I'd like you to start on a 2 t electric chain hoist with a push trolley, for fabrication shops and repair bays that want one-person lifting under an existing beam. Plan on 3,000 a year. It runs on the lower flange of an HE 200 beam (200 mm wide, 15 mm thick). Some sites have HE 160, so a fitter must be able to change the width on site. Beams sit up to 6 m above the floor and the hook has to reach the floor. Roofs are low: with the hook right up, I want no more than 850 mm from the flange's running surface to the hook's seat. Keep it under 650 mm across the beam and under 120 kg.

It should lift the full load at 3 m/min or better, and creep below 1 m/min for setting down, running up to 40% of the time. It must stop itself at both ends of the lift. If the power fails the load stays put, with at least 1.5 times the load's torque in hand. It has to pass a 125% test lift, yet refuse anything over 1.6 times its rating. The chain must be good for five times its share of the load. Supply is 400 V, 50 Hz, three-phase, and sites do swap phases, so it mustn't run the wrong way. The operator stands on the floor with a hand control, with nothing over 50 V in it. Dust and splashes are normal: IP54.

Works cost has to stay under €1,300. We're a lifting-gear works with a machine shop, and tooling must pay for itself in three years. Customers' fitters will do the servicing with hand tools, so nothing that wears should mean taking the hoist off its beam for a routine adjustment.

---

## What 2 t asks of chain, drive and beam

The load is 2,000 × 9.81 = 19.6 kN. Low roofs make headroom the scarcest dimension, so I settle the falls and the suspension first.

| Choice | Taken | Alternative, and why it loses |
|---|---|---|
| Falls | Two falls of 8 × 24 chain: 9.8 kN each, 375 N m at a five-pocket wheel | One fall: the same chain breaks at 4.1 times the load, under the five asked. A 9 × 27 chain would just do, at 5.2 times, but needs 843 N m at its wheel, more than twice the torque for the gearing |
| Suspension | A plate pinned into the body and hung on the trolley's bolts | A top hook adds its own height to the headroom and lets the hoist swing when pushed |
| Motor | Behind the chain, with gears and controls in front | Beside the load wheel: a 174 mm motor next to a 236 mm body takes 410 mm along the beam before any chain bag, and keeps the hook farther from the beam's end. Behind the gears: all the weight hangs on one side of the chain |
| Two speeds | Two windings in one motor, switched by contactors | An inverter gives smoother speed, but is a dear bought part against the €1,300 |
| Brake | On the layshaft, on the load's side of the clutch | On the motor's shaft it could be eight times weaker, but a worn clutch would then let a stopped load down |

Grade T chain breaks at 800 MPa × 100.5 mm² = 80 kN, or 8.2 times a fall's load. A 7 × 21 chain would also pass, at 6.3 times. I take the 8 × 24 for wear: 98 MPa in service instead of 127.

## A shaft through the load wheel

The load wheel is hollow, with a 17 mm bore. The motor's pinion shaft passes through it to the gears in front. Both helical stages share 82 mm centres, so the second brings the drive back to the wheel's axis. The ratios are 115:14 and 69:12, together 47.2:1.

One turn of the wheel moves the hook 120 mm. At an estimated 1,365 rpm the hook rises 1,365 / 47.2 × 0.12 = 3.5 m/min. The 16-pole winding, at an estimated 275 rpm, gives 0.7 m/min. The rated load takes 375 / 47.2 / 0.94 = 8.5 N m at the rotor, or 1.2 kW, so the fast winding is rated 1.5 kW.

## Refusing an overload, holding a load

The first gear wheel is squeezed between two lined hubs by disc springs at about 10 kN. With friction of 0.12 in oil and a mean radius of 39 mm, it slips near 2 × 10,000 × 0.039 × 0.12 = 94 N m. The nut is set under load to 97 N m, against 67 N m for the rated lift: 1.45 times.

Six springs close the brake with 1,700 N on four friction faces. At 47 mm mean radius and friction of 0.35 that is 112 N m, or 1.7 times what the load puts on the layshaft. Current opens it. The contactors break the coil's direct current, so it closes without waiting for the coil to run down through the rectifier.

## Hanging from the flange

The hook hangs midway between the two 16 mm pins that hold the body on its hanger, so they share the load evenly. It hangs 38 mm off the trolley's middle, however. With wheels 144 mm apart, one pair takes (38 + 72) / 144 = 76%, or 7.7 kN a wheel with the hoist's own weight. Treads and flanges are therefore induction-hardened.

- **Axles:** 7.7 kN × 28 mm / 1,430 mm³ = 151 MPa where they enter the plate, with the load at the end of the level tread and the weld ignored. The test lift makes it 188 MPa, under S355's yield of 345; fatigue at the undercut and weld has yet to be calculated.
- **Load bolts:** the heavier one carries 13.8 kN. Supported only at the plates' inner faces, it sees 6.9 kN × 117.5 mm / 1,932 mm³ = 420 MPa. That rules out S355, so the bolts are quenched and tempered 42CrMo4, which yields at 750 MPa against about 520 in the test lift.
- **Width:** each bolt end has 70 mm of spacers inside the plate. Moving 20 mm of them outside, on both sides, takes the wheel flanges from 204 to 164 mm apart, for HE 160.

## Stopping at both ends

A spring and a disc ride on the chain above the hook block, and another pair near the slack end. Each tips one rocking lever, whose shaft works two limit switches in the dry control bay. If the upper switch fails, the block's push goes into the chain guide's ledges under the body. The slack end's push meets the guide's other side, which has no ledge; its hold there must still be worked out.

A phase relay passes the 24 V control supply only with all phases present and in order. The same 24 V feeds the hand control.

## Pieces, at 3,000 a year

| Pieces | Material | Process and what it asks |
|---|---|---|
| Body, gear case, motor shield | A356 | Gravity die casting: drafted, cored rooms and ribs; in body and gear case, bearing seats and dowel holes cut in one set-up |
| Control cover, fan cover, end shield | A380 | Pressure die casting; the covers have 3 mm walls |
| Motor frame | 6063-T6 | Extrusion: the cooling grooves come with the section; bored for the core |
| Stator and rotor cores | Electrical steel | Stamped and stacked |
| Pinion shaft, layshaft, clutch wheel | 20MnCr5 | Turned, hobbed, case-hardened, ground |
| Load gear, load wheel, idler | 20MnCr5 | Forged, machined, case-hardened, ground |
| Side plates | S355 | Laser-cut and bent; the lugs act as buffers and catch the beam if a wheel breaks |
| Trolley wheels | C45 | Forged, turned, hardened |
| Hanger; load bolts and pins | 42CrMo4 | Laser-cut and reamed; turned from bar |
| Hook | 42CrMo4 | Drop-forged |
| Hook block halves | Cast steel | Investment casting; seats machined |
| Chain guide halves | Ductile iron | Sand casting; joint and ledges faced |
| Brake magnet and armature | S235 | Turned and milled; laser-cut and ground |
| Hand control's shells and head | PP, PA6-GF30 | Injection moulding |
| Chain bag | Coated cloth | Cut, sewn, riveted to a steel rim |

The body carries the load and has deep rooms. A gravity die suits it, and is a smaller outlay than a pressure die to recover over 9,000 hoists.

Chain, bearings, seals, fasteners, contactors, transformer, rectifier, relay, switches, push buttons and plugs are bought.

## Building it from the chain outward

1. Put guide, anchor and hanger into the body and pin the last two. Fit load wheel and stripper, screw the guide fast, then add the limit lever.
2. Fit load gear, layshaft and clutch from the front, then close the gear case on its dowels.
3. Turn the pinion shaft into mesh from the front.
4. Build the motor on its shield and screw it on. The shield traps the load pins.
5. Fit limit switches and brake, and set the brake's gap. Add sockets, wired panel and cover.
6. Close the hook block, reeve the chain and hang the bag.
7. Add load bolts, spacers and trolley sides, then the hand control.
8. Hang the hoist up, take the cover off, set the clutch under load and refit the cover.

## Check against the brief

| Target | Verdict |
|---|---|
| HE 200, and HE 160 on site | Met: 4 mm total flange clearance on either. A flange may be rolled 4 mm over; one thick spacer in and two thin ones out, at each bolt end, then add 4 mm |
| Hook reaches the floor from 6 m | Met: 6.0 m of travel, 5.3 m needed |
| Headroom 850 mm | Met: about 734 mm as the upper limit is touched |
| 650 mm across the beam | Met: 573 mm |
| 120 kg | Met by estimate: about 100 kg with oil and chain |
| 3 m/min, creep below 1 | 3.5 and 0.7 calculated; to be tested |
| 40% running time | To be tested |
| Holding torque 1.5 times | 1.7 calculated; friction to be tested |
| 125% test lift, refusal by 1.6 times | Clutch set to 1.45; to be tested |
| Chain five times | Met: 8.2 |
| Stops at both ends | To be tested |
| 400 V, 50 Hz | Windings, transformer and relay are for 400 V; to be tested |
| Swapped phases | Met: the control supply stays off |
| 50 V in the hand | Met: 24 V; the 5.5 m cable reaches an operator under a 6 m beam |
| IP54 | To be tested |
| €1,300 | Not costed, nor is the tooling's three-year payback; both need quotes. The price is served by contactors, two falls, gravity dies and the extruded frame |
| Servicing on the beam | Met for clutch and brake: both are set with the cover off. The clutch nut needs a slotted socket |

Weak spots:

- The off-centre hook puts 7.7 kN on each wheel of one pair, and 9.6 kN in the 125% test. Each wheel has two bearings with a static rating of 7.8 kN, but the one nearer the beam's web takes more than half. If an uneven flange bears only at the end of the level tread, that bearing takes it all, and the test load exceeds its rating. This stays open: the level tread must end nearer the plate, or the wheels need a stronger bearing.
- The windings run at 8 to 12 A/mm², and the shaft-driven fan blows little at creep speed. Creep is for short spells, and each winding has a thermal cut-out, but a trip would miss the 40%. Both windings' heating must be worked out before release; if it is too high, the motor needs a longer core.
- The brake's gap must be reset from 0.7 to 0.4 mm as the linings wear.
- Chain guide and load wheel are renewed together, which means an overhaul.

design.py (build123d, millimetres) builds the pieces and their assembly, and ends with product, the parts list, where each made piece names the folder of its shop programs. Its other words: bodies: what moves as one, the first standing still; joins: how the copies of a body hold; joints: a tree, each at 0 in the pose drawn; after: joints that move first; stops: copies that meet at the end of a range; couples: gears, screws, belts and cables; followers: pushed along until they touch; rolls: how it runs on the floor; springs: their two ends; cables: drawn only; order: each copy with the way it comes from, and how far; show: about six seconds of the product at work; stands: false if it is held, hung or bolted down; mounted: what a wall, door or bench holds; along: threaded on before the wire is fixed; in_place: wound, tied or threaded where it sits; carries: the load of its use; yearly: how many are made in a year; spec: the ratings, loads, sizes and flows of such a product; turn: leaves its place by turning; lead: screwed in along its way; drives: what moves each axis; tools: tool points with their payload; harnesses: wires and cables with their ends, holds and runs, cut to length; fills: oil, gas, sand, potting or vacuum in a vessel, not drawn; tolerances: datums, sizes and fits that matter, by piece. Part 1 of 6:

FILE: design.py
"""Electric chain hoist, 2 t on two falls, with push trolley."""

from collections import namedtuple
from functools import cache
from math import acos, atan, atan2, ceil, cos, degrees, dist, pi, radians, sin, sqrt, tan

from build123d import *


# ---------------------------------------------------------------- sizes
# The hoist's pieces are drawn round the motor's axis: X to the right, Y up, Z from the chain's plane toward the control cover.
AXIS_X, AXIS_Z = -40, 723
RATED_KG, STROKE, RISE_LEFT = 2000, 6000, 134
RATED_N = 9.81 * RATED_KG
HOOK_SPEED = 3500 / 60  # mm a second

# Trolley: X along the beam, Y up from the load bolts, Z outward from a side plate's inner face
BOLT_X, BOLT_Z, BOLT_D, BOLT_HALF, BOLT_THREAD = 108, 855, 27, 218, 40
PLATE_Y, PLATE_T, PLATE_HALF, PLATE_TOP, PLATE_LOBE = 117.5, 10, 139, 134, 31
LUG_LOW, LUG_HIGH, LUG_OUT, LUG_TIP, LUG_BEND = 67, 113, 163, -52, 12
WHEEL_X, WHEEL_Y, FLANGE_D, TREAD_D, TREAD_SMALL = 72, 104, 130, 95, 82
WHEEL_BACK, WHEEL_ROOT, TREAD_END, WHEEL_FACE = -4.5, -15.5, -32.5, -39.5  # 204 between the wheels' flanges, and level treads, for an HE 200 beam
WHEEL_HUB_D, WHEEL_HUB, WHEEL_SEAT, WHEEL_ROWS = 60, -2, -5.5, 2  # the tread bears between the ball rows of two bearings
AXLE_STUB, AXLE_PRESS, AXLE_COLLAR, AXLE_WELD = 25, 0.03, 36, 5  # the collar, and the leg of the fillet weld round it
SPACER_D, SPACER_THICK, SPACER_THIN, THIN_SPACERS, INNER_SPACERS, OUTER_SPACERS = 56, 8, 3, 10, 5, 7
BUSH_D, BUSH_L, BOLT_HOLE = 44, 40, BOLT_D + 0.5
HANGER_T, HANGER_EYE, PIN_D = 15, 27, 16
HANGER_SLOT = HANGER_T + 1.6  # as cast, at its floor: room for plate that is 1 over, for both coats and for the casting's 0.4
TAG_SIZE, TAG_Y, TAG_RIVETS, TAG_T = (83, 58), 94, (73, 48), 0.5

# Housings
HALF, BODY_RIGHT, CASE_BOTTOM, BODY_R = 88, 148, -138, 36
BODY_BACK, LOBE_BACK, JOINT, RIM_BACK, BAY_FLOOR, CASE_FRONT = -50, 62, 80, 125, 129, 172
CASE_MID, CASE_W, CASE_H, CASE_R, CASE_WALL = (30, -25), 238, 228, 37, 4
GASKET_T, COVER_SEAT, COVER_FRONT, COVER_WALL, COVER_NOTCH = 1, 195, 305, 3, (87, 84)
COVER_PITCH, PRY_SLOT, NOTCH, SADDLE = (194, 190), (-41, 7), (-58, 57), (30, 118, 44)  # the notches' corner; the saddle's ends and half width
Hood = namedtuple("Hood", "width height radius seat depth notch edge crown flat")
HOOD_DRAFT, CROWN_R, SCALLOP_R, SCALLOP_BLEND, HOIST_TAG, GATE_D, GATE_SINK = 1.8, 100, 10, 3, (182, 115, 24), 23, 1
WALL, RIB, JOINT_T = 5, 3.5, 0.5
CASE_DRAFT, SHIELD_DRAFT, SOCKET_PAD_DRAFT, SOCKET_PAD_ROOT = 0.7, 1.3, 2, HALF - 10
CAST_STOCK, DIE_STOCK, SAND_STOCK, WAX_STOCK = 1.2, 0.6, 2, 1  # on gravity die, pressure die, sand and investment castings
BODY_FRONT, RIB_FRONT, CHAMBER_FRONT, SOCKET_FLOOR = JOINT - JOINT_T, 48, BAY_FLOOR - WALL, 112
SPIGOT_D, CORNER_CORE, GUIDE_SEAT, GUIDE_SINK, GUIDE_PAD = 86, (-67, 66.5), -22.5, -35, (50, 48)  # the pad's width, and its top under the axis
LIP_Y = -76  # the side walls end in blunt lips where the chain's and the anchor's rooms open through the body's round corners
SPIGOT_L, SPIGOT_PLAY, SPIGOT_LEAD = 4, 0.07, 0.8
HANGER_PINS, ANCHOR_PIN, PIN_END = [(55, 58), (101, 58)], (117, -26), 38
CASE_SCREWS, LOBE_SCREWS, CASE_DOWELS = [(-34, 76), (28, 76), (136, 46), (-64, -76)], [(136, -100), (18, -126)], [(-79, 33), (117, -127)]
DOWEL_D, DOWEL_POSITION = 6, 0.03  # the dowels are pressed into the body and slide into the gear case; their holes are cut in one set-up with the bearing seats
DUCT, LEAD_HOLE, GROMMET_HOLE, GROMMET_T = (131, 19), (57, 18), 14, 2
MOTOR_PLUG = (97, 18, -32)  # in the body's pocket behind the motor shield
SHIELD_SCREWS = [(128, 68), (131, -71)]
FILLER, DRAIN, LEVEL = (99, 106), (88, 102), (102, -60)  # X, Z
FILLER_SEAT, DRAIN_SEAT, RIGHT_SEAT = HALF - 1, CASE_BOTTOM + 1, BODY_RIGHT - 1
PAD_FACE, SOCKET_PLATE_T, SOCKET_Z, SOCKET_PLATE = -92, 3, 132.5, (55, 160)
SOCKET_MID, SOCKET_SCREWS, CAP_T, CAP_GAP = -14.5, (40, 145), 3, 2
SUPPLY, CONTROL = (23, 44, 24), (-52, 48, 27)  # each plug's height, flange and barrel
EYE_BOLT, EYE_THREAD = (-48, -124), 13  # behind the control bay; it takes the eye of the pendant's strain wire

# Motor
MOTOR_W, MOTOR_R, FRAME_FRONT, FRAME_BACK = 174, 30, -65, -195
GROOVES = [(7.5, 5.5), (22.5, 5.5), (37.5, 5.5), (53.5, 9)]  # place, width
MOTOR_SCREWS = [(x, y) for x in (-59, 59) for y in (-74, 74)]
STATOR_D, STATOR_SHRINK, STATOR_BORE, AIR_GAP, CORE_FRONT, CORE_BACK, SLOTS = 150, 0.09, 88, 0.3, -92, -187, 48
FRAME_BORE = 147  # as extruded; what is left of it is the shoulder on which the core stops
TOOTH_W, SLOT_RADII = 2.5, (45.2, 59.2, 65)  # the slots at the bore, between the windings and at the yoke
LINER_T, WEDGE_T, LINER_OUT = 0.2, 0.5, 3  # the slots' insulation, and how far it stands out of the core
LINER_BACK, LINER_L = CORE_BACK - LINER_OUT, CORE_FRONT - CORE_BACK + 2 * LINER_OUT
HEAD_L, SLOW_HEAD_L, HEAD_R = 21, 13, 69
ROTOR_D, ROTOR_BORE, ROTOR_PRESS, END_RING = STATOR_BORE - 2 * AIR_GAP, 28, 0.04, (28, 43.4, 8)  # the ring's radii and thickness
BARS, BAR_ENDS, BAR_MOUTH = 58, [(29.9, 1.5), (41.9, 2.4)], 1  # radius and width at a bar's root and head
SKEW = 360 / BARS
PEGS, PEG_D, PEG_H, FAN_SEAT, FAN_FLAT, FAN_WALL, BLADES, WAVE_H = 10, 4.5, 5, 16, 6.5, 2.5, 9, 1.9
EAR_BACK, REAR_SEAT, FAN_FRONT, FAN_BACK, FAN_D = -201, -216, -228, -252, 140
FAN_LIP, FAN_COVER_W, FAN_COVER_BACK, FAN_NOTCH = -186, 182, -268, (47, 64)
STATOR_PIN, STATOR_PIN_Z, CORE_KEYWAY = (4, 12), -104, (4.3, 2)  # under the rating plate; its tip stands in the core's keyway, and holds it when the frame is hot
STATOR_PIN_TOP = STATOR_D / 2 - CORE_KEYWAY[1] + 0.2 + STATOR_PIN[1]
MOTOR_TAG, MOTOR_TAG_Z, TAG_PINS, FRAME_SPOT = (76, 26), -122, (-34.5, 34.5), -170

# Gearing, clutch and brake
Gear = namedtuple("Gear", "module count shift helix angle addendum dedendum backlash", defaults=(20, 1, 1.25, 0.1))


def gear_pair(module, pinion, wheel, shift):
    """A right-handed pinion and its wheel, with the helix that fills the centres."""
    helix = degrees(acos(module * (pinion + wheel) / (2 * CENTRES)))
    return Gear(module, pinion, shift, helix), Gear(module, wheel, -shift, -helix)


def spline_pair(size, module):
    """Shaft and hub of a hobbed involute spline; the play comes off the shaft."""
    count = round(size / module) - 2
    return Gear(module, count, 0, 0, 25, 1, 1.25, 0.05), Gear(module, count, 0, 0, 25, 1.15, 1, 0)


CENTRES, LAY_ANGLE, SEAT_PRESS, SLIDING = 82, -41, 0.012, 0.03  # the drive's bearings are pressed onto their shafts at the bench, and slide into H7 seats
WHEEL_FLOAT = 0.4  # the load wheel's end float, behind its rear bearing
LAY = (CENTRES * cos(radians(LAY_ANGLE)), CENTRES * sin(radians(LAY_ANGLE)))
FAST_PINION, FAST_WHEEL = gear_pair(1.25, 14, 115, 0.3)
SLOW_PINION, SLOW_WHEEL = gear_pair(2, 12, 69, 0.4)
BIG_SPLINE, BIG_HUB = spline_pair(38, 1)
SMALL_SPLINE, SMALL_HUB = spline_pair(14, 0.5)
WHEEL_BEARING, LOAD_GEAR_BACK, WHEEL_END, LAY_SEAT, PINION_SEAT = 25, 50, 84.5, 28, 113
COUPLING_BACK, SMALL_NECK, SMALL_SPLINE_L, PAD_T, BIG_NECK = -68, 9, 12, 3, 13
PAD_BACK = COUPLING_BACK + SMALL_NECK + SMALL_SPLINE_L
PAD_FRONT = PAD_BACK + PAD_T
COUPLING_FRONT = PAD_FRONT + SMALL_SPLINE_L + SMALL_NECK
CLUTCH_BACK, CLUTCH_D, CLUTCH_PLATE, LINING_T, CLUTCH_FACE, DISC_SPRING_H = 83, 100, 6, 2, 16, 3.4
CLUTCH_JOURNAL, CLUTCH_BORE, CLUTCH_LINING_BORE, BRAKE_LINING_BORE = 36, 42, 58, 76
BUSH_PRESS, JOURNAL_PLAY = 0.05, 0.1  # half the play is left once the bush is pressed in
CLUTCH_WHEEL = CLUTCH_BACK + CLUTCH_PLATE + LINING_T
CLUTCH_MID = CLUTCH_WHEEL + CLUTCH_FACE / 2
CLUTCH_FRONT = 2 * CLUTCH_MID - CLUTCH_BACK
PRESSURE_RING = CLUTCH_FRONT + 2 * DISC_SPRING_H
LAY_D, LAY_BEARING, BRAKE_SEAT, HUB_BACK, HUB_FRONT, LAY_THREAD, LAY_END = 20, 125, 149, 150, 182, 179.5, 195
LAY_FLOAT = LAY_BEARING + 14 + 2  # the front bearing's seat is deeper than the free disc springs push it; the rear bearing locates the shaft
LAY_SEAL, LEAK_FLOOR, LEAK_W, HUB_NOSE = BRAKE_SEAT - 0.5, BRAKE_SEAT - 1.5, 6, HUB_BACK + 2.5
KEY_W, KEY_L, KEY_FLOOR, KEY_ROOF, LAY_KEYS = 6, 28, 6.5, 12.8, [CLUTCH_MID, 165.5]  # DIN 6885; two opposite keys at each place
BRAKE_D, BRAKE_BORE, BRAKE_PILOT, BRAKE_PCD, DISC_D, DISC_T, BRAKE_GUIDE = 140, 44, 48, 126, 112, 7, 10
BRAKE_FLANGE_T, MID_PLATE_T, ARMATURE_T, BRAKE_GAP, MAGNET_L, MAGNET_SINK = 5.6, 3.6, 7.6, 0.4, 30, 4
ARMATURE = BRAKE_SEAT + BRAKE_FLANGE_T + 2 * DISC_T + MID_PLATE_T
MAGNET = ARMATURE + ARMATURE_T + BRAKE_GAP
COIL_IN, COIL_OUT, COIL_ROOM, COIL_SKIN, SPRING_PCD, BRAKE_SPRINGS = 78, 108, 23, 1, 61, 6
COIL_WASHER_T, COIL_PLAY = 0.5, 0.3
COIL_FRONT, COIL_BACK = 2, COIL_ROOM - COIL_WASHER_T
BRAKE_SPRING_D, BRAKE_SPRING_WIRE, BRAKE_SPRING_L = 12, 2.2, 24
ADJUSTER_FLATS, ADJUSTER_HEX, ADJUSTER_END, ADJUSTER_SINK, ADJUSTER_TAP = 11, (0.8, 5.3), 17, 8, 20  # from the magnet's poles
SPANNER_ROOM = (55.5, 26, 6.5)  # from the axis, width and corner radius

# Chain path
WIRE, PITCH, LINK_W, POCKETS, CHAIN_R = 8, 24, 26.4, 5, 39
WHEEL_D, IDLER_D = 85, 80  # the load wheel's teeth stand 3.5 over the chain's pitch circle
CHAIN_GROOVE, POCKET_SIZE, POCKET_R, POCKET_FLARE = (46, 9.2), (PITCH + 2 * WIRE + 2, LINK_W + 0.6), 4, 8  # for EN 818-7 chain
POCKET_FLOOR = sqrt(CHAIN_R ** 2 - ((PITCH + WIRE) / 2) ** 2) - WIRE / 2 - 0.03
GUIDE_HALF, GUIDE_T, GUIDE_TOP, GUIDE_STEP, GUIDE_EDGE, GUIDE_BOTTOM = 62, 20, 58, -68, -10, -149
GUIDE_SCREWS, STRIPPER_SCREWS, WHEEL_ROOM = [(-13, -57), (13, -57)], [(2, -98), (2, -136)], 89
LEDGE_Y, LEDGE_T, LEDGE_ROOT, LEDGE_END = -86, 14, GUIDE_HALF + 1, 86  # a ledge on each guide half bears under the body; it takes side pull and the hook block's push
LEDGE_SCREWS, LEDGE_BOSS, LEDGE_SEAT_W = [(78, -GUIDE_T / 2), (78, GUIDE_T / 2)], -72, 2 * GUIDE_T + 2  # X, Z of the screws; in the body, the top of their boss and the width of the seat
STRIPPER_T, STRIPPER_HALF, STRIPPER_TIP, STRIPPER_SLOT, STRIPPER_SEAT = 6, 22, -13.5, 46, -18.5
WANDER = 3  # the strands run so much further in as a flat link leaves its pocket
DEAD_LINK = -58  # middle of the chain's first link
CHAIN_PIN_D, CHAIN_PIN_L, CHAIN_PIN_BACK = 9.5, 80, BODY_BACK - 1  # an EN 818-7 link is 9.6 wide inside, or more
ANCHOR_SCREW, ANCHOR_WASHER = (ANCHOR_PIN[0], DEAD_LINK + (PITCH - CHAIN_PIN_D) / 2), (18, 12.2, 2.5)  # the screw only shuts the chain's pin in
LEVER_PIVOT, LEVER_T, LEVER_SWING, SLACK_PADDLE, LIVE_PADDLE = (-3, -114), 2.5, 6.9, -77, -158
LIMIT_SCREW, LIMIT_SCREW_D, LIMIT_SCREW_L, KEY_HOLE = (57, 14), 5, 10, 3.2  # X, Z of the lever's stops, which set how far the switches are pressed
PADDLES = [(-1, SLACK_PADDLE), (1, LIVE_PADDLE)]  # side and height
PADDLE_END, SLACK_BACK, LIVE_BACK = 69, -21, -28
PADDLE_WINDOWS = [(19.5, 7.5, 11.5, -17), (22.5, 10, 13, -21)]  # half length and half width for the upright links; half width and back edge for the flat ones
CENTRING, CENTRING_D, CENTRING_WIRE, CENTRING_L = (19, 12), 8, 1.2, 16  # X, Z of the bore in the front guide that holds both springs
LEVER_PEG, LEVER_PEG_L, PEG_SLOT, LEVER_DROP, CENTRING_SCREW = 5, 15, (24, 6.5), 12.5, (10, 10)  # the peg enters its slot so far under its place
PEG_AT, PEG_TIP = (CENTRING[0], LEVER_PIVOT[1]), GUIDE_T + 0.5 + LEVER_T - LEVER_PEG_L
PEG_FLOOR, CENTRING_ENDS = PEG_TIP - 1.5, [LEVER_PIVOT[1] + s * (LEVER_PEG / 2 + CENTRING_L) for s in (1, -1)]
FINGER_Y, SWITCH_X, SWITCH_Z, SWITCH_OFF = -98, -42, BRAKE_SEAT, 14.75
CAM_BACK, CAM_T = SWITCH_Z + 1, 8
SWITCH_SCREWS = [(SWITCH_X + a * 11.1, FINGER_Y + s * (SWITCH_OFF + a * 5.15)) for s in (-1, 1) for a in (-1, 1)]

# Hook block: drawn round the idler's axis
HOOK_X, IDLER_Z, HOOK_TURN = AXIS_X + 2 * CHAIN_R, 250, -20
BLOCK_TOP, BLOCK_BOTTOM, BLOCK_HALF, BLOCK_FACE, BLOCK_FLANGE, IDLER_HALF = 68, -98, 56, 22, 9, 16
BLOCK_EARS, BLOCK_SCREW, SCREW_NOTCH, NOTCH_FLOOR, BLOCK_BOSS = [(-43.5, -79), (43.5, -79)], (0, 52.5), 15, 14, (32, -54)  # the boss's radius and top
THRUST_SEAT, THRUST_H, THRUST_BORE, SHANK_BORE, NUT_ROOM, AXLE_HALF = -87, 11, 42.3, 25.3, -56.5, BLOCK_FACE + 2.9  # housing seat 51105
IDLER_BORE, IDLER_RACE, HOOK_THREAD, HOOK_PITCH, FORGE_DRAFT = 28, 19.98, 24, 2, 7  # needle cages K 20 x 28 run on bore and axle
BUFFER_D, BUFFER_WIRE, BUFFER_L, BUFFER_COILS, STRIKER_D, STRIKER_T = 38, 3.5, 107.5, 9, 54, 3
BUFFER_START, BUFFER_END = 60, 240  # the angle at which the wire starts, and that of each flat end
STOP_W, STOP_T, STOP_ENDS, STOP_HOLE, STOP_SLOT, STOP_FLOOR = 40, 12, (-22, 3), -7.8, 13.6, 11  # from the last link's middle
HOOK_ROWS = [((14, 150), (-14, 150), 27), ((13, 141), (-19, 142), 26), ((6, 126), (-35, 131), 26), ((-6, 108), (-57, 117), 27),
             ((-20, 89), (-73, 92), 29), ((-26.5, 70), (-77, 62), 30), ((-20, 53), (-60, 23), 30), ((0, 44), (-10, 0.2), 29),
             ((18, 49), (36, 13), 26), ((30, 64), (58, 47), 21), ((38, 83), (61, 77), 16), ((50, 97), (63.5, 93), 12.5),
             ((57, 104.5), (66, 100), 10.5)]  # inner edge, outer edge, thickness
LATCH_PIVOT, LATCH_L, LATCH_FORK, LATCH_W, LATCH_WEB, LATCH_T, LATCH_ANGLE, LATCH_OPEN = (22, 138), 53, 50.5, 18, 7, 1.2, 19, 65
LATCH_EYE, LATCH_NOTCH, HOOK_LUG, HOOK_NOSE = 6, 14, 3, 5

# Chain bag
BAG_X, BAG_W, BAG_D, RIM_TOP, RIM_H, RIM_T, RIM_R, CLOTH = -167, 222, 212, 567, 42, 2.5, 6, 1.5
BAG_FLOOR, RIVET_Z, RIVET_PITCH, RIVET_HOLE, BAG_WASHER = 219, 534, 53, 5, (10, 5.3, 1)
BLIND_D, BLIND_GRIP, BLIND_HEAD, BLIND_BULB, MANDREL_D = 4.8, RIM_T + CLOTH + BAG_WASHER[2], (10.1, 0.7, 2), 7, 2.95
HEAP_IN, HEAP_OUT, HEAP_PITCH, HEAP_LAYERS, HEAP_LINK, HEAP_TAIL = 48, 93, 22, 9, 22, 10
HEM, HEM_R, BAG_WALL, BAG_R, BOTTOM_H, BOTTOM_R, SEAM_X, SEAM_LAP = (519, 545), 17, (BAG_FLOOR + 23, 528), 34, 35, 20, -66, 10  # hem and wall: from and to what height
FOLD_R, BAG_FOLDS = 24, [(-52, 0), (-38, 4), (-22, 0), (-13, 0), (4, 3), (19, 0), (29, 0), (46, 4.5), (61, 0)]  # place along a side, and depth
ARM_PIVOT, ARM_L, ARM_ANGLE, ARM_W, ARM_T, ARM_WEB, ARM_EDGE = (-107, -63), 113, 20, 42, 3, -21, 12
BAG_BOLT_L, BOLT_WASHER, BAG_TUBE = 230, (16, 8.4, 1.6), (12, 9)
BAG_SPACER_L, ARM_SPACER_L = BAG_D / 2 - RIM_T - ARM_W / 2, ARM_W - 2 * ARM_T
BAG_BOLT = (AXIS_X + ARM_PIVOT[0] - ARM_L * sin(radians(ARM_ANGLE)), AXIS_Z + ARM_PIVOT[1] - ARM_L * cos(radians(ARM_ANGLE)))

# Control panel
PANEL_Z, PANEL_T, PILLAR_SEAT, PILLARS = 214, 2, 144, [(-20, 70), (78, 70), (-20, -40), (102, -121)]
PANEL_FACE, RAILS = PANEL_Z + PANEL_T, [((35, 20), 200, 0), ((-48, -64), 50, 0), ((45, -111.5), 36, -90)]  # each rail's middle, length and turn
TRANSFORMER_AT, TRANSFORMER_PITCH, RECTIFIER_AT, EARTH_AT = (111, -62), 66, (22, -46), (-49, 63)  # a driver reaches the earth screw past the panel's corner
CONTACTOR_W, CONTACTOR_H, INTERLOCK_PORT = 45, 78.5, (3, 8, 20)  # depth, width and height of the port in each side of a contactor, where its armature shows
EARTH_LUG, EARTH_WASHER, CLINCH_HOLE = 0.8, (9.2, 5.1, 1.2), 5.4
COVER_WASHER, PLATE_WASHER = (11, 6.4, 0.7), (10, 5.3, 0.6)  # their teeth cut through the paint, and earth the cover and the socket plate
BRAKE_GROMMET, SUPPLY_GROMMET, CONTROL_GROMMET = (-14, -22), (-36, -110), (-67, -24)

# Pendant: X across, Y up its length and Z out of its face, from the stop button's seat
PENDANT_AT, PENDANT_TILT, PENDANT_LEAN = (100, -191, 251), 39, 8
PENDANT_WALL, PENDANT_HALF, PENDANT_DRAFT, BACK_SEAM, PENDANT_BACK, FRONT_R, BACK_R = 2.5, 26.5, 2, -32, -43, 3.5, 7
PENDANT_PLAN = [(18, -170, 9), (PENDANT_HALF, -125, 120), (PENDANT_HALF, 50)]  # its right side, at the back's seam
PENDANT_RIM = [(-180, 5), (-135, 5, 30), (-110, 13.5, 40), (-3, 13.5, 40), (55, 40)]  # Y, Z of its face
HEAD_SEAM = ((39.5, 33), (22, PENDANT_BACK))  # Y, Z of two points on it
HEAD_ROWS = [(68, 22.5, -24, 31.5), (103, 15.5, -4, 30.5)]  # place, half width, back, front
BUTTON_Y, BUTTON_TRAVEL, BUTTON_BACK, CABLE_ENTRY = (0, -63, -95), 5, -26, 8.5  # stop, up and down
PENDANT_TAG, PENDANT_TAG_Y, PENDANT_TAG_SINK = (26, 16, 2), -124, 0.25  # the label's recess
WELL_FLOOR, WELL_MOUTH = (0, 16.3, -138, 17, 6), (36, 17.8, -141, 33, 8)  # height, half width, ends and corner radius
HEAD_STEP, WIRE_EYE, EYE_HALF, WING_BACK, HEAD_TAB = (65, 21), (70, 26.5), 7, 28, (12, 5, 2)  # Y, Z of the step and of the strain wire's screw
SHELL_SCREWS, HEAD_SCREWS, SHELL_JOINT, NOTCH_DEPTH = [(x, y) for x in (-14, 14) for y in (-43, -118)], [(-14, 12), (14, 12)], -18, 7
HEAD_LUG_W, SEAM_GASKET, SEAM_GAP, HEAD_GASKET, HEAD_GAP = 9, 1.5, 1.2, 2, 1.3  # the back's rubber is squeezed by a fifth, the head's sponge by a third
HEAD_PEGS, HEAD_PEG_D, HEAD_PEG_SEAT, PENDANT_RIB, HEAD_BLEND = [(-17.5, 29.5), (17.5, 29.5)], 5.5, 8, 1.3, 0.9
CABLE_D, SLEEVE_LIP, SLEEVE_NECK, SLEEVE_D, SLEEVE_BEND, SLEEVE_RUN = 12, 4, 17, 21, (70, 36), 52  # the bend's radius and angle
SLEEVE_BARB, SLEEVE_STUB, STUB_D = 7, 15, 16
STRAIN_WIRE, ROPE_CLAMP_AT, ROPE_CLAMP_TURN = 3, (-275, -127, 361), -35
FERRULE_AT, FERRULE_L = (14, -1.3), 11  # Y, Z from the strain wire's screw, between the head's ears
HANK_AT, HANK_TURN, HANK_R, HANK_LAPS = (-162, 552), 65, 108, 5  # the pendant cable is 5.5 m long; it is delivered coiled behind the bag
HANK_HOLE, HANK_DROP, HANK_OUT, HANK_LEAN = 6.5, 1.5 * CABLE_D, 1.5 * CABLE_D + 4.5, 10
HOUSING_TAPES = [(106, 1 - HALF - CABLE_D / 2, -36), (BODY_RIGHT + CABLE_D / 2, -20, 116)]  # they hold the pendant up until the hoist hangs on its beam
SUPPLY_WAY = [[-257, -142, 620], [-257, -147, 238]]
BAG_TAPES = {"front tape": ((-232, -72), 68), "rear tape": ((-215, 72), 90)}  # place and heading of the pendant cable under the bag, on the way to its hank
UNDER_MOTOR = [[-115, 130, 585], [-85, 116, 620], [-45, 97, 629]]  # and its way on from there
SUPPLY_CABLE_D, BOOTS = 10.5, [(48, 36), (42, 45)]  # radius and angle of each plug's boot

CUT = Mode.SUBTRACT
ORIGIN = [(0, 0)]


# ---------------------------------------------------------------- features
def outline(*corners):
    """A polygon from corners (x, y), (x, y, radius) or (x, y, -chamfer)."""
    if sum(a[0] * b[1] - a[1] * b[0] for a, b in zip(corners, corners[1:] + corners[:1])) < 0:
        corners = corners[::-1]
    with BuildSketch() as shape:
        Polygon(*[c[:2] for c in corners], align=None)
        for x, y, size in (c for c in corners if len(c) == 3):
            (fillet if size > 0 else chamfer)(shape.vertices().sort_by_distance((x, y, 0))[0], abs(size))
    return shape.sketch


def both_sides(*corners):
    """An outline from its right half."""
    return outline(*corners, *[(-c[0], *c[1:]) for c in corners[::-1]])


def window(x0, x1, y0, y1, radius=0):
    return outline(*[(x, y, radius) if radius else (x, y) for x, y in ((x0, y0), (x1, y0), (x1, y1), (x0, y1))])


def panel(width, height, radius=0, mid=(0, 0)):
    return window(mid[0] - width / 2, mid[0] + width / 2, mid[1] - height / 2, mid[1] + height / 2, radius)


def disc(d, mid=(0, 0)):
    with BuildSketch() as shape:
        with Locations(mid):
            Circle(d / 2)
    return shape.sketch


def slot(length, width, mid=(0, 0), turn=0):
    with BuildSketch() as shape:
        with Locations(mid):
            SlotOverall(length, width, rotation=turn)
    return shape.sketch


def pad(sketch, start, end, draft=0, mode=Mode.ADD, on=Plane.XY):
    """Extrudes a sketch between two heights over a plane; with draft it narrows toward the end."""
    solid = Solid.extrude_taper(sketch.face(), (0, 0, abs(end - start)), draft) if draft else Solid.extrude(sketch.face(), (0, 0, abs(end - start)))
    add(on.offset(start) * (solid if end > start else solid.mirror(Plane.XY)), mode=mode)


def rod(d, start, end, at=ORIGIN, mode=Mode.ADD, on=Plane.XY):
    with Locations(*[on.location * Pos(x, y, (start + end) / 2) for x, y in at]):
        Cylinder(d / 2, abs(end - start), mode=mode)


def bore(d, start, end, at=ORIGIN, on=Plane.XY):
    rod(d, start, end, at, CUT, on)


def turned(*corners, mode=Mode.ADD):
    """Revolves an outline of (radius, z) about Z."""
    revolve(Plane.XZ * outline(*corners), Axis.Z, mode=mode)


def circle_of(d, count, start=0, mid=(0, 0)):
    return [(mid[0] + d / 2 * cos(radians(start + 360 * k / count)), mid[1] + d / 2 * sin(radians(start + 360 * k / count))) for k in range(count)]


def grid(across, high, mid=(0, 0)):
    return [(mid[0] + a * across / 2, mid[1] + b * high / 2) for a in (-1, 1) for b in (-1, 1)]


def groove(d, start, width, inside=False):
    """A circlip or seal groove with its floor at the diameter d."""
    mouth = d / 2 + (-3 if inside else 3)
    turned((d / 2, start), (mouth, start), (mouth, start + width), (d / 2, start + width), mode=CUT)


def relief(d, shoulder, side):
    """The corners of a DIN 509 E undercut, for a ground seat on that side of its shoulder."""
    return [(d / 2 - 0.3, shoulder, 0.6), (d / 2 - 0.3, shoulder + 1.4 * side), (d / 2, shoulder + 2.5 * side)][::side]


def sleeve(outer, inner, start, end, edge=0.5, lead=0.5):
    """The section of a ring with chamfered edges."""
    return [(inner / 2, start, -lead), (outer / 2, start, -edge), (outer / 2, end, -edge), (inner / 2, end, -lead)]


def stud(d, start, end, edge):
    """The section of a pin with chamfered ends."""
    return [(0, start), (d / 2, start, -edge), (d / 2, end, -edge), (0, end)]


def centre_hole(face, inward):
    """A 60 degree centre, on which a shaft is turned and ground."""
    turned((0, face), (CENTRE_D / 2, face), (0, face + inward * CENTRE_D / 2 * tan(radians(60))), mode=CUT)


def revolved(section):
    with BuildPart() as part:
        turned(*section)
    return part.part


def keyways(start, end):
    """Keyed hub 20, DIN 6885, for two keys."""
    pad(window(-KEY_ROOF, KEY_ROOF, -KEY_W / 2, KEY_W / 2), start, end, mode=CUT)


def pitch_r(gear):
    return gear.module * gear.count / cos(radians(gear.helix)) / 2


def tip_r(gear):
    return pitch_r(gear) + gear.module * (gear.shift + gear.addendum)


def root_r(gear):
    return pitch_r(gear) + gear.module * (gear.shift - gear.dedendum)


def flank(gear, shares):
    """Radius and half angle of an involute tooth, at those shares of its height."""
    slope = tan(radians(gear.angle))
    alpha = atan(slope / cos(radians(gear.helix)))
    base = pitch_r(gear) * cos(alpha)
    foot = max(base, root_r(gear))
    at_base = (pi / 2 + 2 * gear.shift * slope) / gear.count - gear.backlash / pitch_r(gear) / 2 + tan(alpha) - alpha
    return [(r, at_base - tan(acos(base / r)) + acos(base / r)) for r in (foot + (tip_r(gear) - foot) * share for share in shares)]


def gear_section(gear):
    """A tooth points along X."""
    side, root, step = flank(gear, (0, 0.12, 0.35, 0.65, 1)), root_r(gear), 2 * pi / gear.count
    (foot, wide), (tip, narrow) = side[0], side[-1]
    polar = lambda r, a: (r * cos(a), r * sin(a))
    with BuildLine(mode=Mode.PRIVATE) as tooth:
        for s in (-1, 1):
            Spline(*[polar(r, s * half) for r, half in side])
            if root < foot:
                Line(polar(root, s * wide), polar(foot, s * wide))
        ThreePointArc(polar(tip, -narrow), polar(tip, 0), polar(tip, narrow))
        ThreePointArc(polar(root, wide), polar(root, step / 2), polar(root, step - wide))
    return Face(Wire([edge.rotate(Axis.Z, degrees(step * k)) for k in range(gear.count) for edge in tooth.edges()]))


def teeth(gear, start, end, middle):
    """Helical teeth; one points along X at the height middle."""
    twist = degrees(tan(radians(gear.helix)) / pitch_r(gear))
    face = Pos(0, 0, start) * Rot(0, 0, twist * (start - middle)) * gear_section(gear).face()
    add(Solid.extrude_linear_with_rotation(face, (0, 0, start), (0, 0, end - start), twist * (end - start)))


def pinion_teeth(gear, start, end, middle):
    """Turns a shaft's collar into a pinion."""
    bore(3 * tip_r(gear), start, end)
    teeth(gear, start, end, middle)


def splines(gear, start, end):
    """Cuts the gaps of a spline into a turned shaft."""
    pad(disc(2 * tip_r(gear) + 1) - gear_section(gear._replace(addendum=gear.addendum + 0.1)), start, end, mode=CUT)


def ring(outer, inner, length):
    """A plain sleeve, washer or seal, or a coil spring at its fitted length."""
    with BuildPart() as part:
        rod(outer, 0, length)
        bore(inner, 0, length)
    return part.part


def pin(d, length):
    with BuildPart() as part:
        rod(d, 0, length)
        chamfer(part.edges().filter_by(GeomType.CIRCLE), min(1, d / 10))
    return part.part


def elbow(outer, inner, radius, angle):
    """A tube that starts along Z and bends toward -Y."""
    with BuildPart() as part:
        with BuildSketch():
            Circle(outer / 2)
            if inner:
                Circle(inner / 2, mode=CUT)
        revolve(axis=Axis((0, -radius, 0), (1, 0, 0)), revolution_arc=angle)
    return part.part


def past_bend(radius, angle):
    return Pos(0, -radius) * Rot(angle, 0, 0) * Pos(0, radius)


def bent_wire(d, points, spans):
    path = Edge.make_spline([Vector(p) for p in points])
    with BuildPart() as part:
        with BuildSketch(Plane(path @ 0, z_dir=path % 0)):
            Circle(d / 2)
        sweep(path=Wire([path.trim(k / spans, (k + 1) / spans) for k in range(spans)]))
    return part.part


SIDE = Plane((0, 0, 0), x_dir=(0, 0, 1), z_dir=(-1, 0, 0))  # sketch (Z, Y), heights toward -X
UNDER = Plane.XZ  # sketch (X, Z), heights toward -Y

# A set of like holes. Its kind is drill, tap, ream, seat (bored) or recess (flat-bottomed); start and end are heights over its plane.
Holes = namedtuple("Holes", "kind d start end at on through pitch", defaults=(ORIGIN, Plane.XY, False, None))
COARSE = {3: 0.5, 4: 0.7, 5: 0.8, 6: 1, 8: 1.25, 10: 1.5, 12: 1.75}
DRILL_POINT, LEAD_IN, CENTRE_D = 140, 0.5, 5


def drilled(holes):
    """Diameter and depth of the drill that makes these holes, or goes before their tap or reamer."""
    depth = abs(holes.end - holes.start)
    if holes.kind == "tap":
        pitch = holes.pitch or COARSE[holes.d]
        return round(holes.d - pitch, 1), depth + 2 * pitch
    return (round(holes.d - 0.3, 1), depth + 1) if holes.kind == "ream" else (holes.d, depth)


def machined(table):
    """Cuts sets of holes: fits get a 30 degree lead-in, blind drilled ones end in the drill's point."""
    cutters = []
    for holes in table.values():
        r, depth = holes.d / 2, abs(holes.end - holes.start)
        side = [(r + LEAD_IN, 0), (r, LEAD_IN * tan(radians(60))), (r, depth)] if holes.kind in ("ream", "seat") else [(r, 0), (r, depth)]
        if holes.kind in ("drill", "tap", "ream") and not holes.through:
            d, deep = drilled(holes)
            side += [(d / 2, depth), (d / 2, deep)] * (deep > depth)
            depth = deep + d / 2 / tan(radians(DRILL_POINT / 2))
        inward = 1 if holes.end > holes.start else -1
        hole = Solid.revolve(Plane.XZ * outline(*[(x, holes.start + inward * z) for x, z in ((0, 0), *side, (0, depth))]).face(), 360, Axis.Z)
        cutters += [holes.on.location * Pos(*spot) * hole for spot in holes.at]
    add(cutters, mode=CUT)


def die_draft(depth):
    """The draft of a die casting's inside wall."""
    return ceil(95 / sqrt(abs(depth))) / 10


def core(sketch, start, end, radius=1.5, draft=None):
    """A drafted prism with a rounded end: a pocket or a boss of a casting."""
    solid = Solid.extrude_taper(sketch.face(), (0, 0, abs(end - start)), draft or die_draft(end - start))
    solid = solid.fillet(radius, solid.faces().sort_by(Axis.Z)[-1].edges())
    return Pos(0, 0, start) * (solid if end > start else solid.mirror(Plane.XY))


def stepped(room, *bosses):
    """A pocket less the steps or bosses that stand in it, with fillets at their feet."""
    rest, skin, solids = room.cut(*bosses).solid(), room.shell(), Compound(bosses)
    return rest.fillet(1, [edge for edge in rest.edges() if solids.distance_to(edge @ 0.5) < 1e-4 and skin.distance_to(edge @ 0.5) < 1e-4])


def sharp_edges(part):
    """The edges at which two faces meet with no blend between them."""
    normals = {}
    for face in part.faces():
        for edge in face.edges():
            normals.setdefault(edge, []).append(face.normal_at(edge @ 0.5))
    return [edge for edge, sides in normals.items() if sides[0].get_angle(sides[-1]) > 15]


def grown(sketch, by):
    return Face(sketch.face().outer_wire().offset_2d(by)) if by else sketch.face()


def cell(room, spot, radius=3.5):
    """The part of a divided sketch round the spot, with its corners rounded."""
    return grown(grown(room.faces().sort_by_distance((*spot, 0))[0], -radius), radius)


def rib(a, b, width=RIB):
    return slot(dist(a, b) + width, width, ((a[0] + b[0]) / 2, (a[1] + b[1]) / 2), degrees(atan2(b[1] - a[1], b[0] - a[0])))


def wall_bosses(d, spots, rim, neck=None):
    """Bosses, each tied to the nearest wall."""
    feet = [tuple(rim.face().outer_wire().closest_points((*spot, 0))[0])[:2] for spot in spots]
    return [rib(spot, foot, neck or d) for spot, foot in zip(spots, feet)] + [disc(d, spot) for spot in spots if neck]


def cored(d, start, end, spots):
    """Tapered leads that the die's pins leave for a drill."""
    add([core(disc(d, spot), start, end, 1) for spot in spots], mode=CUT)


def faced(back, front):
    with Locations((0, 0, back - 5), (0, 0, front + 5)):
        Box(2 * CASE_W, 2 * CASE_W, 10, mode=CUT)


# ---------------------------------------------------------------- trolley
PLATE_HOLES = {"rivets": Holes("drill", 3, PLATE_T, 0, grid(*TAG_RIVETS, (0, TAG_Y)), through=True),
               "axles": Holes("ream", AXLE_STUB, 0, PLATE_T, [(-WHEEL_X, WHEEL_Y), (WHEEL_X, WHEEL_Y)], through=True)}


def bent_side_plate():
    root = LUG_OUT - PLATE_T - LUG_BEND
    with BuildPart() as part:
        pad(both_sides((61, 1, 20), (88, -PLATE_LOBE, 30), (PLATE_HALF, -PLATE_LOBE, PLATE_LOBE), (PLATE_HALF, LUG_LOW, 1.5), (root, LUG_LOW), (root, LUG_HIGH),
                       (PLATE_HALF, LUG_HIGH, 1.5), (PLATE_HALF, PLATE_TOP, 10)), 0, PLATE_T)
        for s in (-1, 1):  # the lugs are buffers, and catch the beam if a wheel breaks
            inner = s * (LUG_OUT - PLATE_T)
            pad(outline((s * PLATE_HALF, 0), (inner, 0, LUG_BEND), (inner, LUG_TIP), (s * LUG_OUT, LUG_TIP),
                        (s * LUG_OUT, PLATE_T, LUG_BEND + PLATE_T), (s * PLATE_HALF, PLATE_T)), -LUG_HIGH, -LUG_LOW, on=UNDER)
        fillet(part.edges().filter_by(Axis.X).group_by(Axis.Z)[0], 6)
        bore(BOLT_HOLE, 0, PLATE_T, [(-BOLT_X, 0), (BOLT_X, 0)])
        bore(AXLE_STUB - 2, 0, PLATE_T, PLATE_HOLES["axles"].at)
    return part.part


def make_side_plate():
    with BuildPart() as part:
        add(bent_side_plate())
        for holes in PLATE_HOLES.values():
            bore(holes.d, 0, PLATE_T, holes.at)
    return part.part


PLATE_BUSH, THICK_SPACER = sleeve(BUSH_D, BOLT_HOLE, 0, BUSH_L), sleeve(SPACER_D, BOLT_HOLE, 0, SPACER_THICK, 1)
WHEEL_BEARINGS = [WHEEL_SEAT - 15 * (k + 1) for k in range(WHEEL_ROWS)]
AXLE_GROOVE, TREAD_GROOVE = (23.9, WHEEL_BEARINGS[-1] - 1.3, 1.3), (55, WHEEL_BEARINGS[-1] - 2.15, 2.15)  # DIN 471 25, DIN 472 52
WHEEL_AXLE = [  # shaft seat 6205; the stub is pressed into the plate, and the collar is welded to its inner face
    (0, WHEEL_FACE), ((25 + SEAT_PRESS) / 2, WHEEL_FACE, -1), *relief(25 + SEAT_PRESS, WHEEL_SEAT, -1), (16, WHEEL_SEAT), (AXLE_COLLAR / 2, -AXLE_WELD),
    (AXLE_COLLAR / 2, 0, -0.5), *relief(AXLE_STUB + AXLE_PRESS, 0, 1), ((AXLE_STUB + AXLE_PRESS) / 2, PLATE_T, -0.8), (0, PLATE_T)]
TROLLEY_WHEEL = [  # housing seat 6205
    (22.5, WHEEL_HUB, -1.5), (WHEEL_HUB_D / 2, WHEEL_HUB), (WHEEL_HUB_D / 2 + 2.5, WHEEL_BACK, 1), (FLANGE_D / 2, WHEEL_BACK, 1.5), (FLANGE_D / 2, WHEEL_BACK - 5, 2), (TREAD_D / 2, WHEEL_ROOT, 2),
    (TREAD_D / 2, TREAD_END, 12), (TREAD_SMALL / 2, WHEEL_FACE, 2), (26 - SEAT_PRESS / 2, WHEEL_FACE, -0.5), (26 - SEAT_PRESS / 2, WHEEL_SEAT), (22.5, WHEEL_SEAT, -0.3)]


def make_plate_bush():
    return revolved(PLATE_BUSH)


def make_wheel_axle():
    with BuildPart() as part:
        turned(*WHEEL_AXLE)
        groove(*AXLE_GROOVE)
    return part.part


def make_trolley_wheel():
    with BuildPart() as part:
        turned(*TROLLEY_WHEEL)
        groove(*TREAD_GROOVE, inside=True)
    return part.part


LOAD_BOLT, LOAD_PIN = stud(BOLT_D, -BOLT_HALF, BOLT_HALF, 2), stud(PIN_D - 0.05, 0, PIN_END - BODY_BACK + 0.5, 1)
PIN_HOLES = {"puller thread": Holes("tap", 8, 0, 12)}


def make_load_bolt():
    with BuildPart() as part:
        turned(*LOAD_BOLT)
        centre_hole(BOLT_HALF, -1)
    return part.part


def make_thick_spacer():
    return revolved(THICK_SPACER)


def make_thin_spacer():
    return ring(SPACER_D, BOLT_HOLE, SPACER_THIN)


HANGER_HOLES = {"load pins": Holes("ream", PIN_D, HANGER_T / 2, -HANGER_T / 2, [(x + AXIS_X, y + AXIS_Z - BOLT_Z) for x, y in HANGER_PINS], through=True)}


def hanger_outline():
    with BuildSketch() as shape:
        add(outline((-128, -18), (-86, -70, 20), (-15, -70, 10), (7, -90, 15), (70, -90, 20), (128, -18), (BOLT_X, 0), (84, 12), (62, -39, 20), (-62, -39, 20), (-84, 12), (-BOLT_X, 0)))
        with Locations((-BOLT_X, 0), (BOLT_X, 0)):
            Circle(HANGER_EYE)
            Circle(BOLT_HOLE / 2, mode=CUT)
    return shape.face()


def make_hanger():
    with BuildPart() as part:
        pad(hanger_outline(), -HANGER_T / 2, HANGER_T / 2)
        machined(HANGER_HOLES)
    return part.part


def make_load_pin():
    with BuildPart() as part:
        turned(*LOAD_PIN)
        machined(PIN_HOLES)
    return part.part


def make_trolley_rating_plate():
    with BuildPart() as part:
        pad(panel(*TAG_SIZE, 1), 0, TAG_T)
        bore(3, 0, TAG_T, grid(*TAG_RIVETS))
    return part.part


# ---------------------------------------------------------------- housings
def joint_outline(inset=0):
    """The outline of body and gear case at their joint."""
    corners = outline((-HALF, HALF, BODY_R), (-HALF, -HALF, 30), (-50, -HALF, 8), (-10, CASE_BOTTOM, 15), (BODY_RIGHT, CASE_BOTTOM, BODY_R), (BODY_RIGHT, HALF, BODY_R))
    return grown(corners, -inset)


def body_outline(inset=0):
    return grown(outline((-HALF, HALF, BODY_R), (-HALF, -HALF, 30), (BODY_RIGHT, -HALF, 30), (BODY_RIGHT, HALF, BODY_R)), -inset)


def corner_notch(wall=0):
    return window(-HALF - 20, NOTCH[0] + wall, NOTCH[1] - wall, HALF + 20, 4 + wall)


def duct(wall=0):
    """The dry passage of the motor's leads through the oil room."""
    return window(120 - wall, BODY_RIGHT - WALL + 3 * wall, 4 - wall, 35 + wall, 5 + wall)


def oil_room(rim):
    """What the rim, the duct and the bosses at the joint leave to the oil."""
    walls = [corner_notch(WALL), duct(WALL), *wall_bosses(14, CASE_SCREWS + LOBE_SCREWS + CASE_DOWELS, joint_outline()), *wall_bosses(16, [LEVER_PIVOT], joint_outline(), RIB)]
    return cell(rim - walls, (0, 0), 4.5)


def chain_room():
    """The room for the chain guide, drawn out downward."""
    section = outline((-82.3, -100), (GUIDE_HALF + 3.3, -100), (GUIDE_HALF + 1, GUIDE_TOP + 1, 57), (-22, GUIDE_TOP + 1, 10), (-35, 52, 10), (-80, 52, 6))
    with BuildPart() as room:
        pad(section, -30, 30)
        pad(outline((-22.5, -100), (24.2, -100), (21.9, 60), (-20.2, 60)), -100, 100, mode=Mode.INTERSECT, on=SIDE)
        fillet([edge for side in room.faces().sort_by(SortBy.AREA)[-2:] for edge in side.edges().sort_by(Axis.Y)[1:]], 1.5)
    return room.part

def hanger_room():
    """The hanger's slot, drawn out upward. It drains into the chain's room."""
    with BuildPart() as room:
        pad(outline((-70, 58), (-37, 58, 3), (-35, 30), (52, 30), (53, 40, 3), (141, 40, 5), (142, 57, 2), (160, 57), (160, 100), (-70, 100)), -HANGER_T, HANGER_T)
        pad(both_sides((HANGER_SLOT / 2, 30), (HANGER_SLOT / 2 + 1.6, 100)), -170, 100, mode=Mode.INTERSECT, on=SIDE)
        fillet([edge for side in room.faces().sort_by(SortBy.AREA)[-2:] for edge in side.edges() if 30 < edge.center().Y < 60], 1.5)
    return room.part


def anchor_room():
    mouth = core(window(ANCHOR_PIN[0], BODY_RIGHT - 0.5, -22.5, 22.5, 2), HALF + 1, -LIP_Y - 2, 1)
    return UNDER * (core(panel(45, 43.6, 3.2, (ANCHOR_PIN[0], 0)), HALF + 1, 6, 1.2) + mouth)


def axial_cores():
    """The cores of the load wheel's bore and of the three pins' holes."""
    back = BODY_BACK - CAST_STOCK
    bearing = revolved([(0, back), (SPIGOT_D / 2 - CAST_STOCK, back), (SPIGOT_D / 2 - 2.2, -GUIDE_T + 2), (34 - CAST_STOCK, GUIDE_T), (32, BEARING_FLOOR, 1.5), (0, BEARING_FLOOR)])
    return [bearing, *[core(disc(PIN_D - 2, spot), back, PIN_END + 1, draft=1) for spot in (*HANGER_PINS, ANCHOR_PIN)]]


def arm_cheek():
    """One of the two cheeks that carry the bag's arm; the arm's web rests on its end."""
    x, y = ARM_PIVOT
    low, high = [tuple((Pos(x, y) * Rot(0, 0, -ARM_ANGLE) * Pos(ARM_WEB + ARM_T, along)).position)[:2] for along in (-18, 8)]
    side = ARM_W / 2 - ARM_T
    with BuildPart() as cheek:
        pad(outline((*low, 4), (-76, low[1] - 1), (-84, -58), (-84, high[1] + 1), (*high, 4)), side - 8, side)
        pad(outline((x - 25, side - 6.5), (x + 35, side - 8), (x + 35, side + 0.3), (x - 25, side - 0.6)), 0, HALF, mode=Mode.INTERSECT, on=UNDER)
        fillet([edge for edge in cheek.edges() if edge.center().X < x + 12 and edge.center().Z > side - 1], ARM_T)
    return cheek.part


def rear_pockets():
    """Ribs tie the spigot's ring and the three pins to each other and to the walls"""
    (x1, _), (x2, _), (ax, _) = *HANGER_PINS, ANCHOR_PIN
    walls = [disc(SPIGOT_D + 2 * WALL), *[disc(PIN_D + 12, p) for p in (*HANGER_PINS, ANCHOR_PIN)], disc(20, ANCHOR_SCREW), *[disc(18, p) for p in GUIDE_SCREWS],
             *wall_bosses(16, MOTOR_SCREWS + SHIELD_SCREWS, body_outline()),
             *[rib(a, b) for a, b in (((0, 0), (-HALF, 0)), ((0, 0), MOTOR_SCREWS[0]), ((0, 0), MOTOR_SCREWS[1]), ((0, 0), HANGER_PINS[0]), ((x1, 37.5), (BODY_RIGHT, 37.5)),
                                      ((x1, 37.5), (x1, HALF)), ((x2, 37.5), (x2, HALF)), ((0, -3.5), (BODY_RIGHT, -3.5)), ((67, -3.5), (67, -HALF)), ((92.5, -3.5), (92.5, -HALF)),
                                      ((ax, -3.5), ANCHOR_SCREW), (ANCHOR_SCREW, SHIELD_SCREWS[1]), (HANGER_PINS[1], SHIELD_SCREWS[0]), GUIDE_SCREWS, *[((x, 0), (x, -HALF)) for x, _ in GUIDE_SCREWS])]]
    room, face = body_outline(WALL + 0.5) - walls, BODY_BACK - CAST_STOCK
    floors = {(-65, 30): -27.5, (-65, -30): -27, (-35, -65): -27, (0, -75): -27, (45, -50): -27, (99, -60): -26.5, (135, -50): -26.5, (78, 60): -14, (110, 77): -14, (125, 48): -14}
    pockets = [core(cell(room, spot), face, floor) for spot, floor in floors.items()]
    top = stepped(core(cell(room, (0, 70)), face, -14, 2), core(window(-80, 80, 0, GUIDE_TOP + 7), 0, -26, 4, 3))
    leads = stepped(core(cell(room, (100, 15)), face, -3, 2), core(window(0, GUIDE_HALF + 8, -20, 60), 0, -26, 4, 3))
    ledge = stepped(core(cell(room, (80, -40)), face, 22), core(window(GUIDE_HALF - 10, ax, -HALF - 10, LEDGE_BOSS), GUIDE_T + 4, -GUIDE_T, 2))
    return [*pockets, top, leads, ledge]


def front_pockets():
    """Behind the gears, ribs tie the bearing bosses to the pins and the walls"""
    (x1, _), (x2, _), (ax, _) = *HANGER_PINS, ANCHOR_PIN
    rim = oil_room(body_outline(WALL))
    walls = [disc(79), disc(57, LAY), *[disc(PIN_D + 12, p) for p in (*HANGER_PINS, ANCHOR_PIN)], disc(20, ANCHOR_SCREW),
             *[rib(a, b) for a, b in (((0, 0), (-HALF, 0)), ((0, 0), NOTCH), ((0, 0), CASE_SCREWS[3]), ((0, 0), (0, -HALF)), ((0, 0), LAY), (LAY, (LAY[0], -HALF)), ((0, 0), HANGER_PINS[0]),
                                      ((-60, 61.5), (x1, 61.5)), *[((x, y), (x, 61.5)) for x, y in CASE_SCREWS[:2]], ((x1, 37.5), (125, 37.5)), ((x1, 37.5), (x1, HALF)), ((x2, 37.5), (x2, HALF)), ((0, -3.5), (BODY_RIGHT, -3.5)),
                                      ((66, 37.5), (66, -3.5)), ((ax, 0), (ax, -HALF)), (LAY, ANCHOR_SCREW))]]
    room = grown(rim, -2.2) - walls
    floors = {(-60, 25): 28, (-60, -25): 28.5, (-20, -60): 29, (18, -60): 29, (0, 50): 27.5, (52, 15): 28, (85, -20): 28, (100, -68): 27, (132, -68): 27,
              (83, 17): 3, (-47, 72): 26, (-5, 72): 14, (44, 76): 24, (78, 50): 14, (120, 72): 14}
    return [core(rim, BODY_FRONT + CAST_STOCK, RIB_FRONT, 1), *[core(cell(room, spot, 2.8), RIB_FRONT, floor, 1.2) for spot, floor in floors.items()]]


GUIDE_SEAT_END, BEARING_FLOOR = GUIDE_PAD[1] - 2, WHEEL_BEARING + 15 - CAST_STOCK
BODY_HOLES = {
    "spigot seat": Holes("seat", SPIGOT_D, BODY_BACK, -GUIDE_T + 1, through=True),
    "6008 seat": Holes("seat", 68, GUIDE_T + 2, WHEEL_BEARING + 15),  # housing seat 6008
    "load pins": Holes("ream", PIN_D, BODY_BACK, PIN_END, [*HANGER_PINS, ANCHOR_PIN]),
    "motor screws": Holes("tap", 8, BODY_BACK, BODY_BACK + 19, MOTOR_SCREWS + SHIELD_SCREWS),
    "chain pin": Holes("drill", 10.5, BODY_BACK, CHAIN_PIN_BACK + CHAIN_PIN_L, [ANCHOR_SCREW]),
    "guide counterbores": Holes("recess", 11, BODY_BACK, GUIDE_SINK, GUIDE_SCREWS),
    "guide screws": Holes("drill", 6.6, GUIDE_SINK, -GUIDE_T, GUIDE_SCREWS, through=True),
    "ledge screws": Holes("tap", 6, -LEDGE_Y, -LEDGE_BOSS, LEDGE_SCREWS, UNDER, True),
    "arm bolt": Holes("drill", 8.5, -ARM_W / 2, ARM_W / 2, [ARM_PIVOT], through=True),
    "seal seat": Holes("seat", 62, RIB_FRONT, WHEEL_BEARING + 15, through=True),
    "6204 seat": Holes("seat", 47, RIB_FRONT, LAY_SEAT, [LAY]),  # housing seat 6204
    "case screws": Holes("tap", 6, BODY_FRONT, BODY_FRONT - 14, CASE_SCREWS),
    "lobe screws": Holes("tap", 6, BODY_FRONT, LOBE_BACK, LOBE_SCREWS, through=True),
    "dowels": Holes("ream", DOWEL_D, BODY_FRONT, JOINT - 10, CASE_DOWELS),
    "limit shaft": Holes("ream", 8, BODY_FRONT, LOBE_BACK, [LEVER_PIVOT], through=True)}
LAY_GROOVE = (49.5, LAY_SEAT + 14, 1.85)  # DIN 472 47
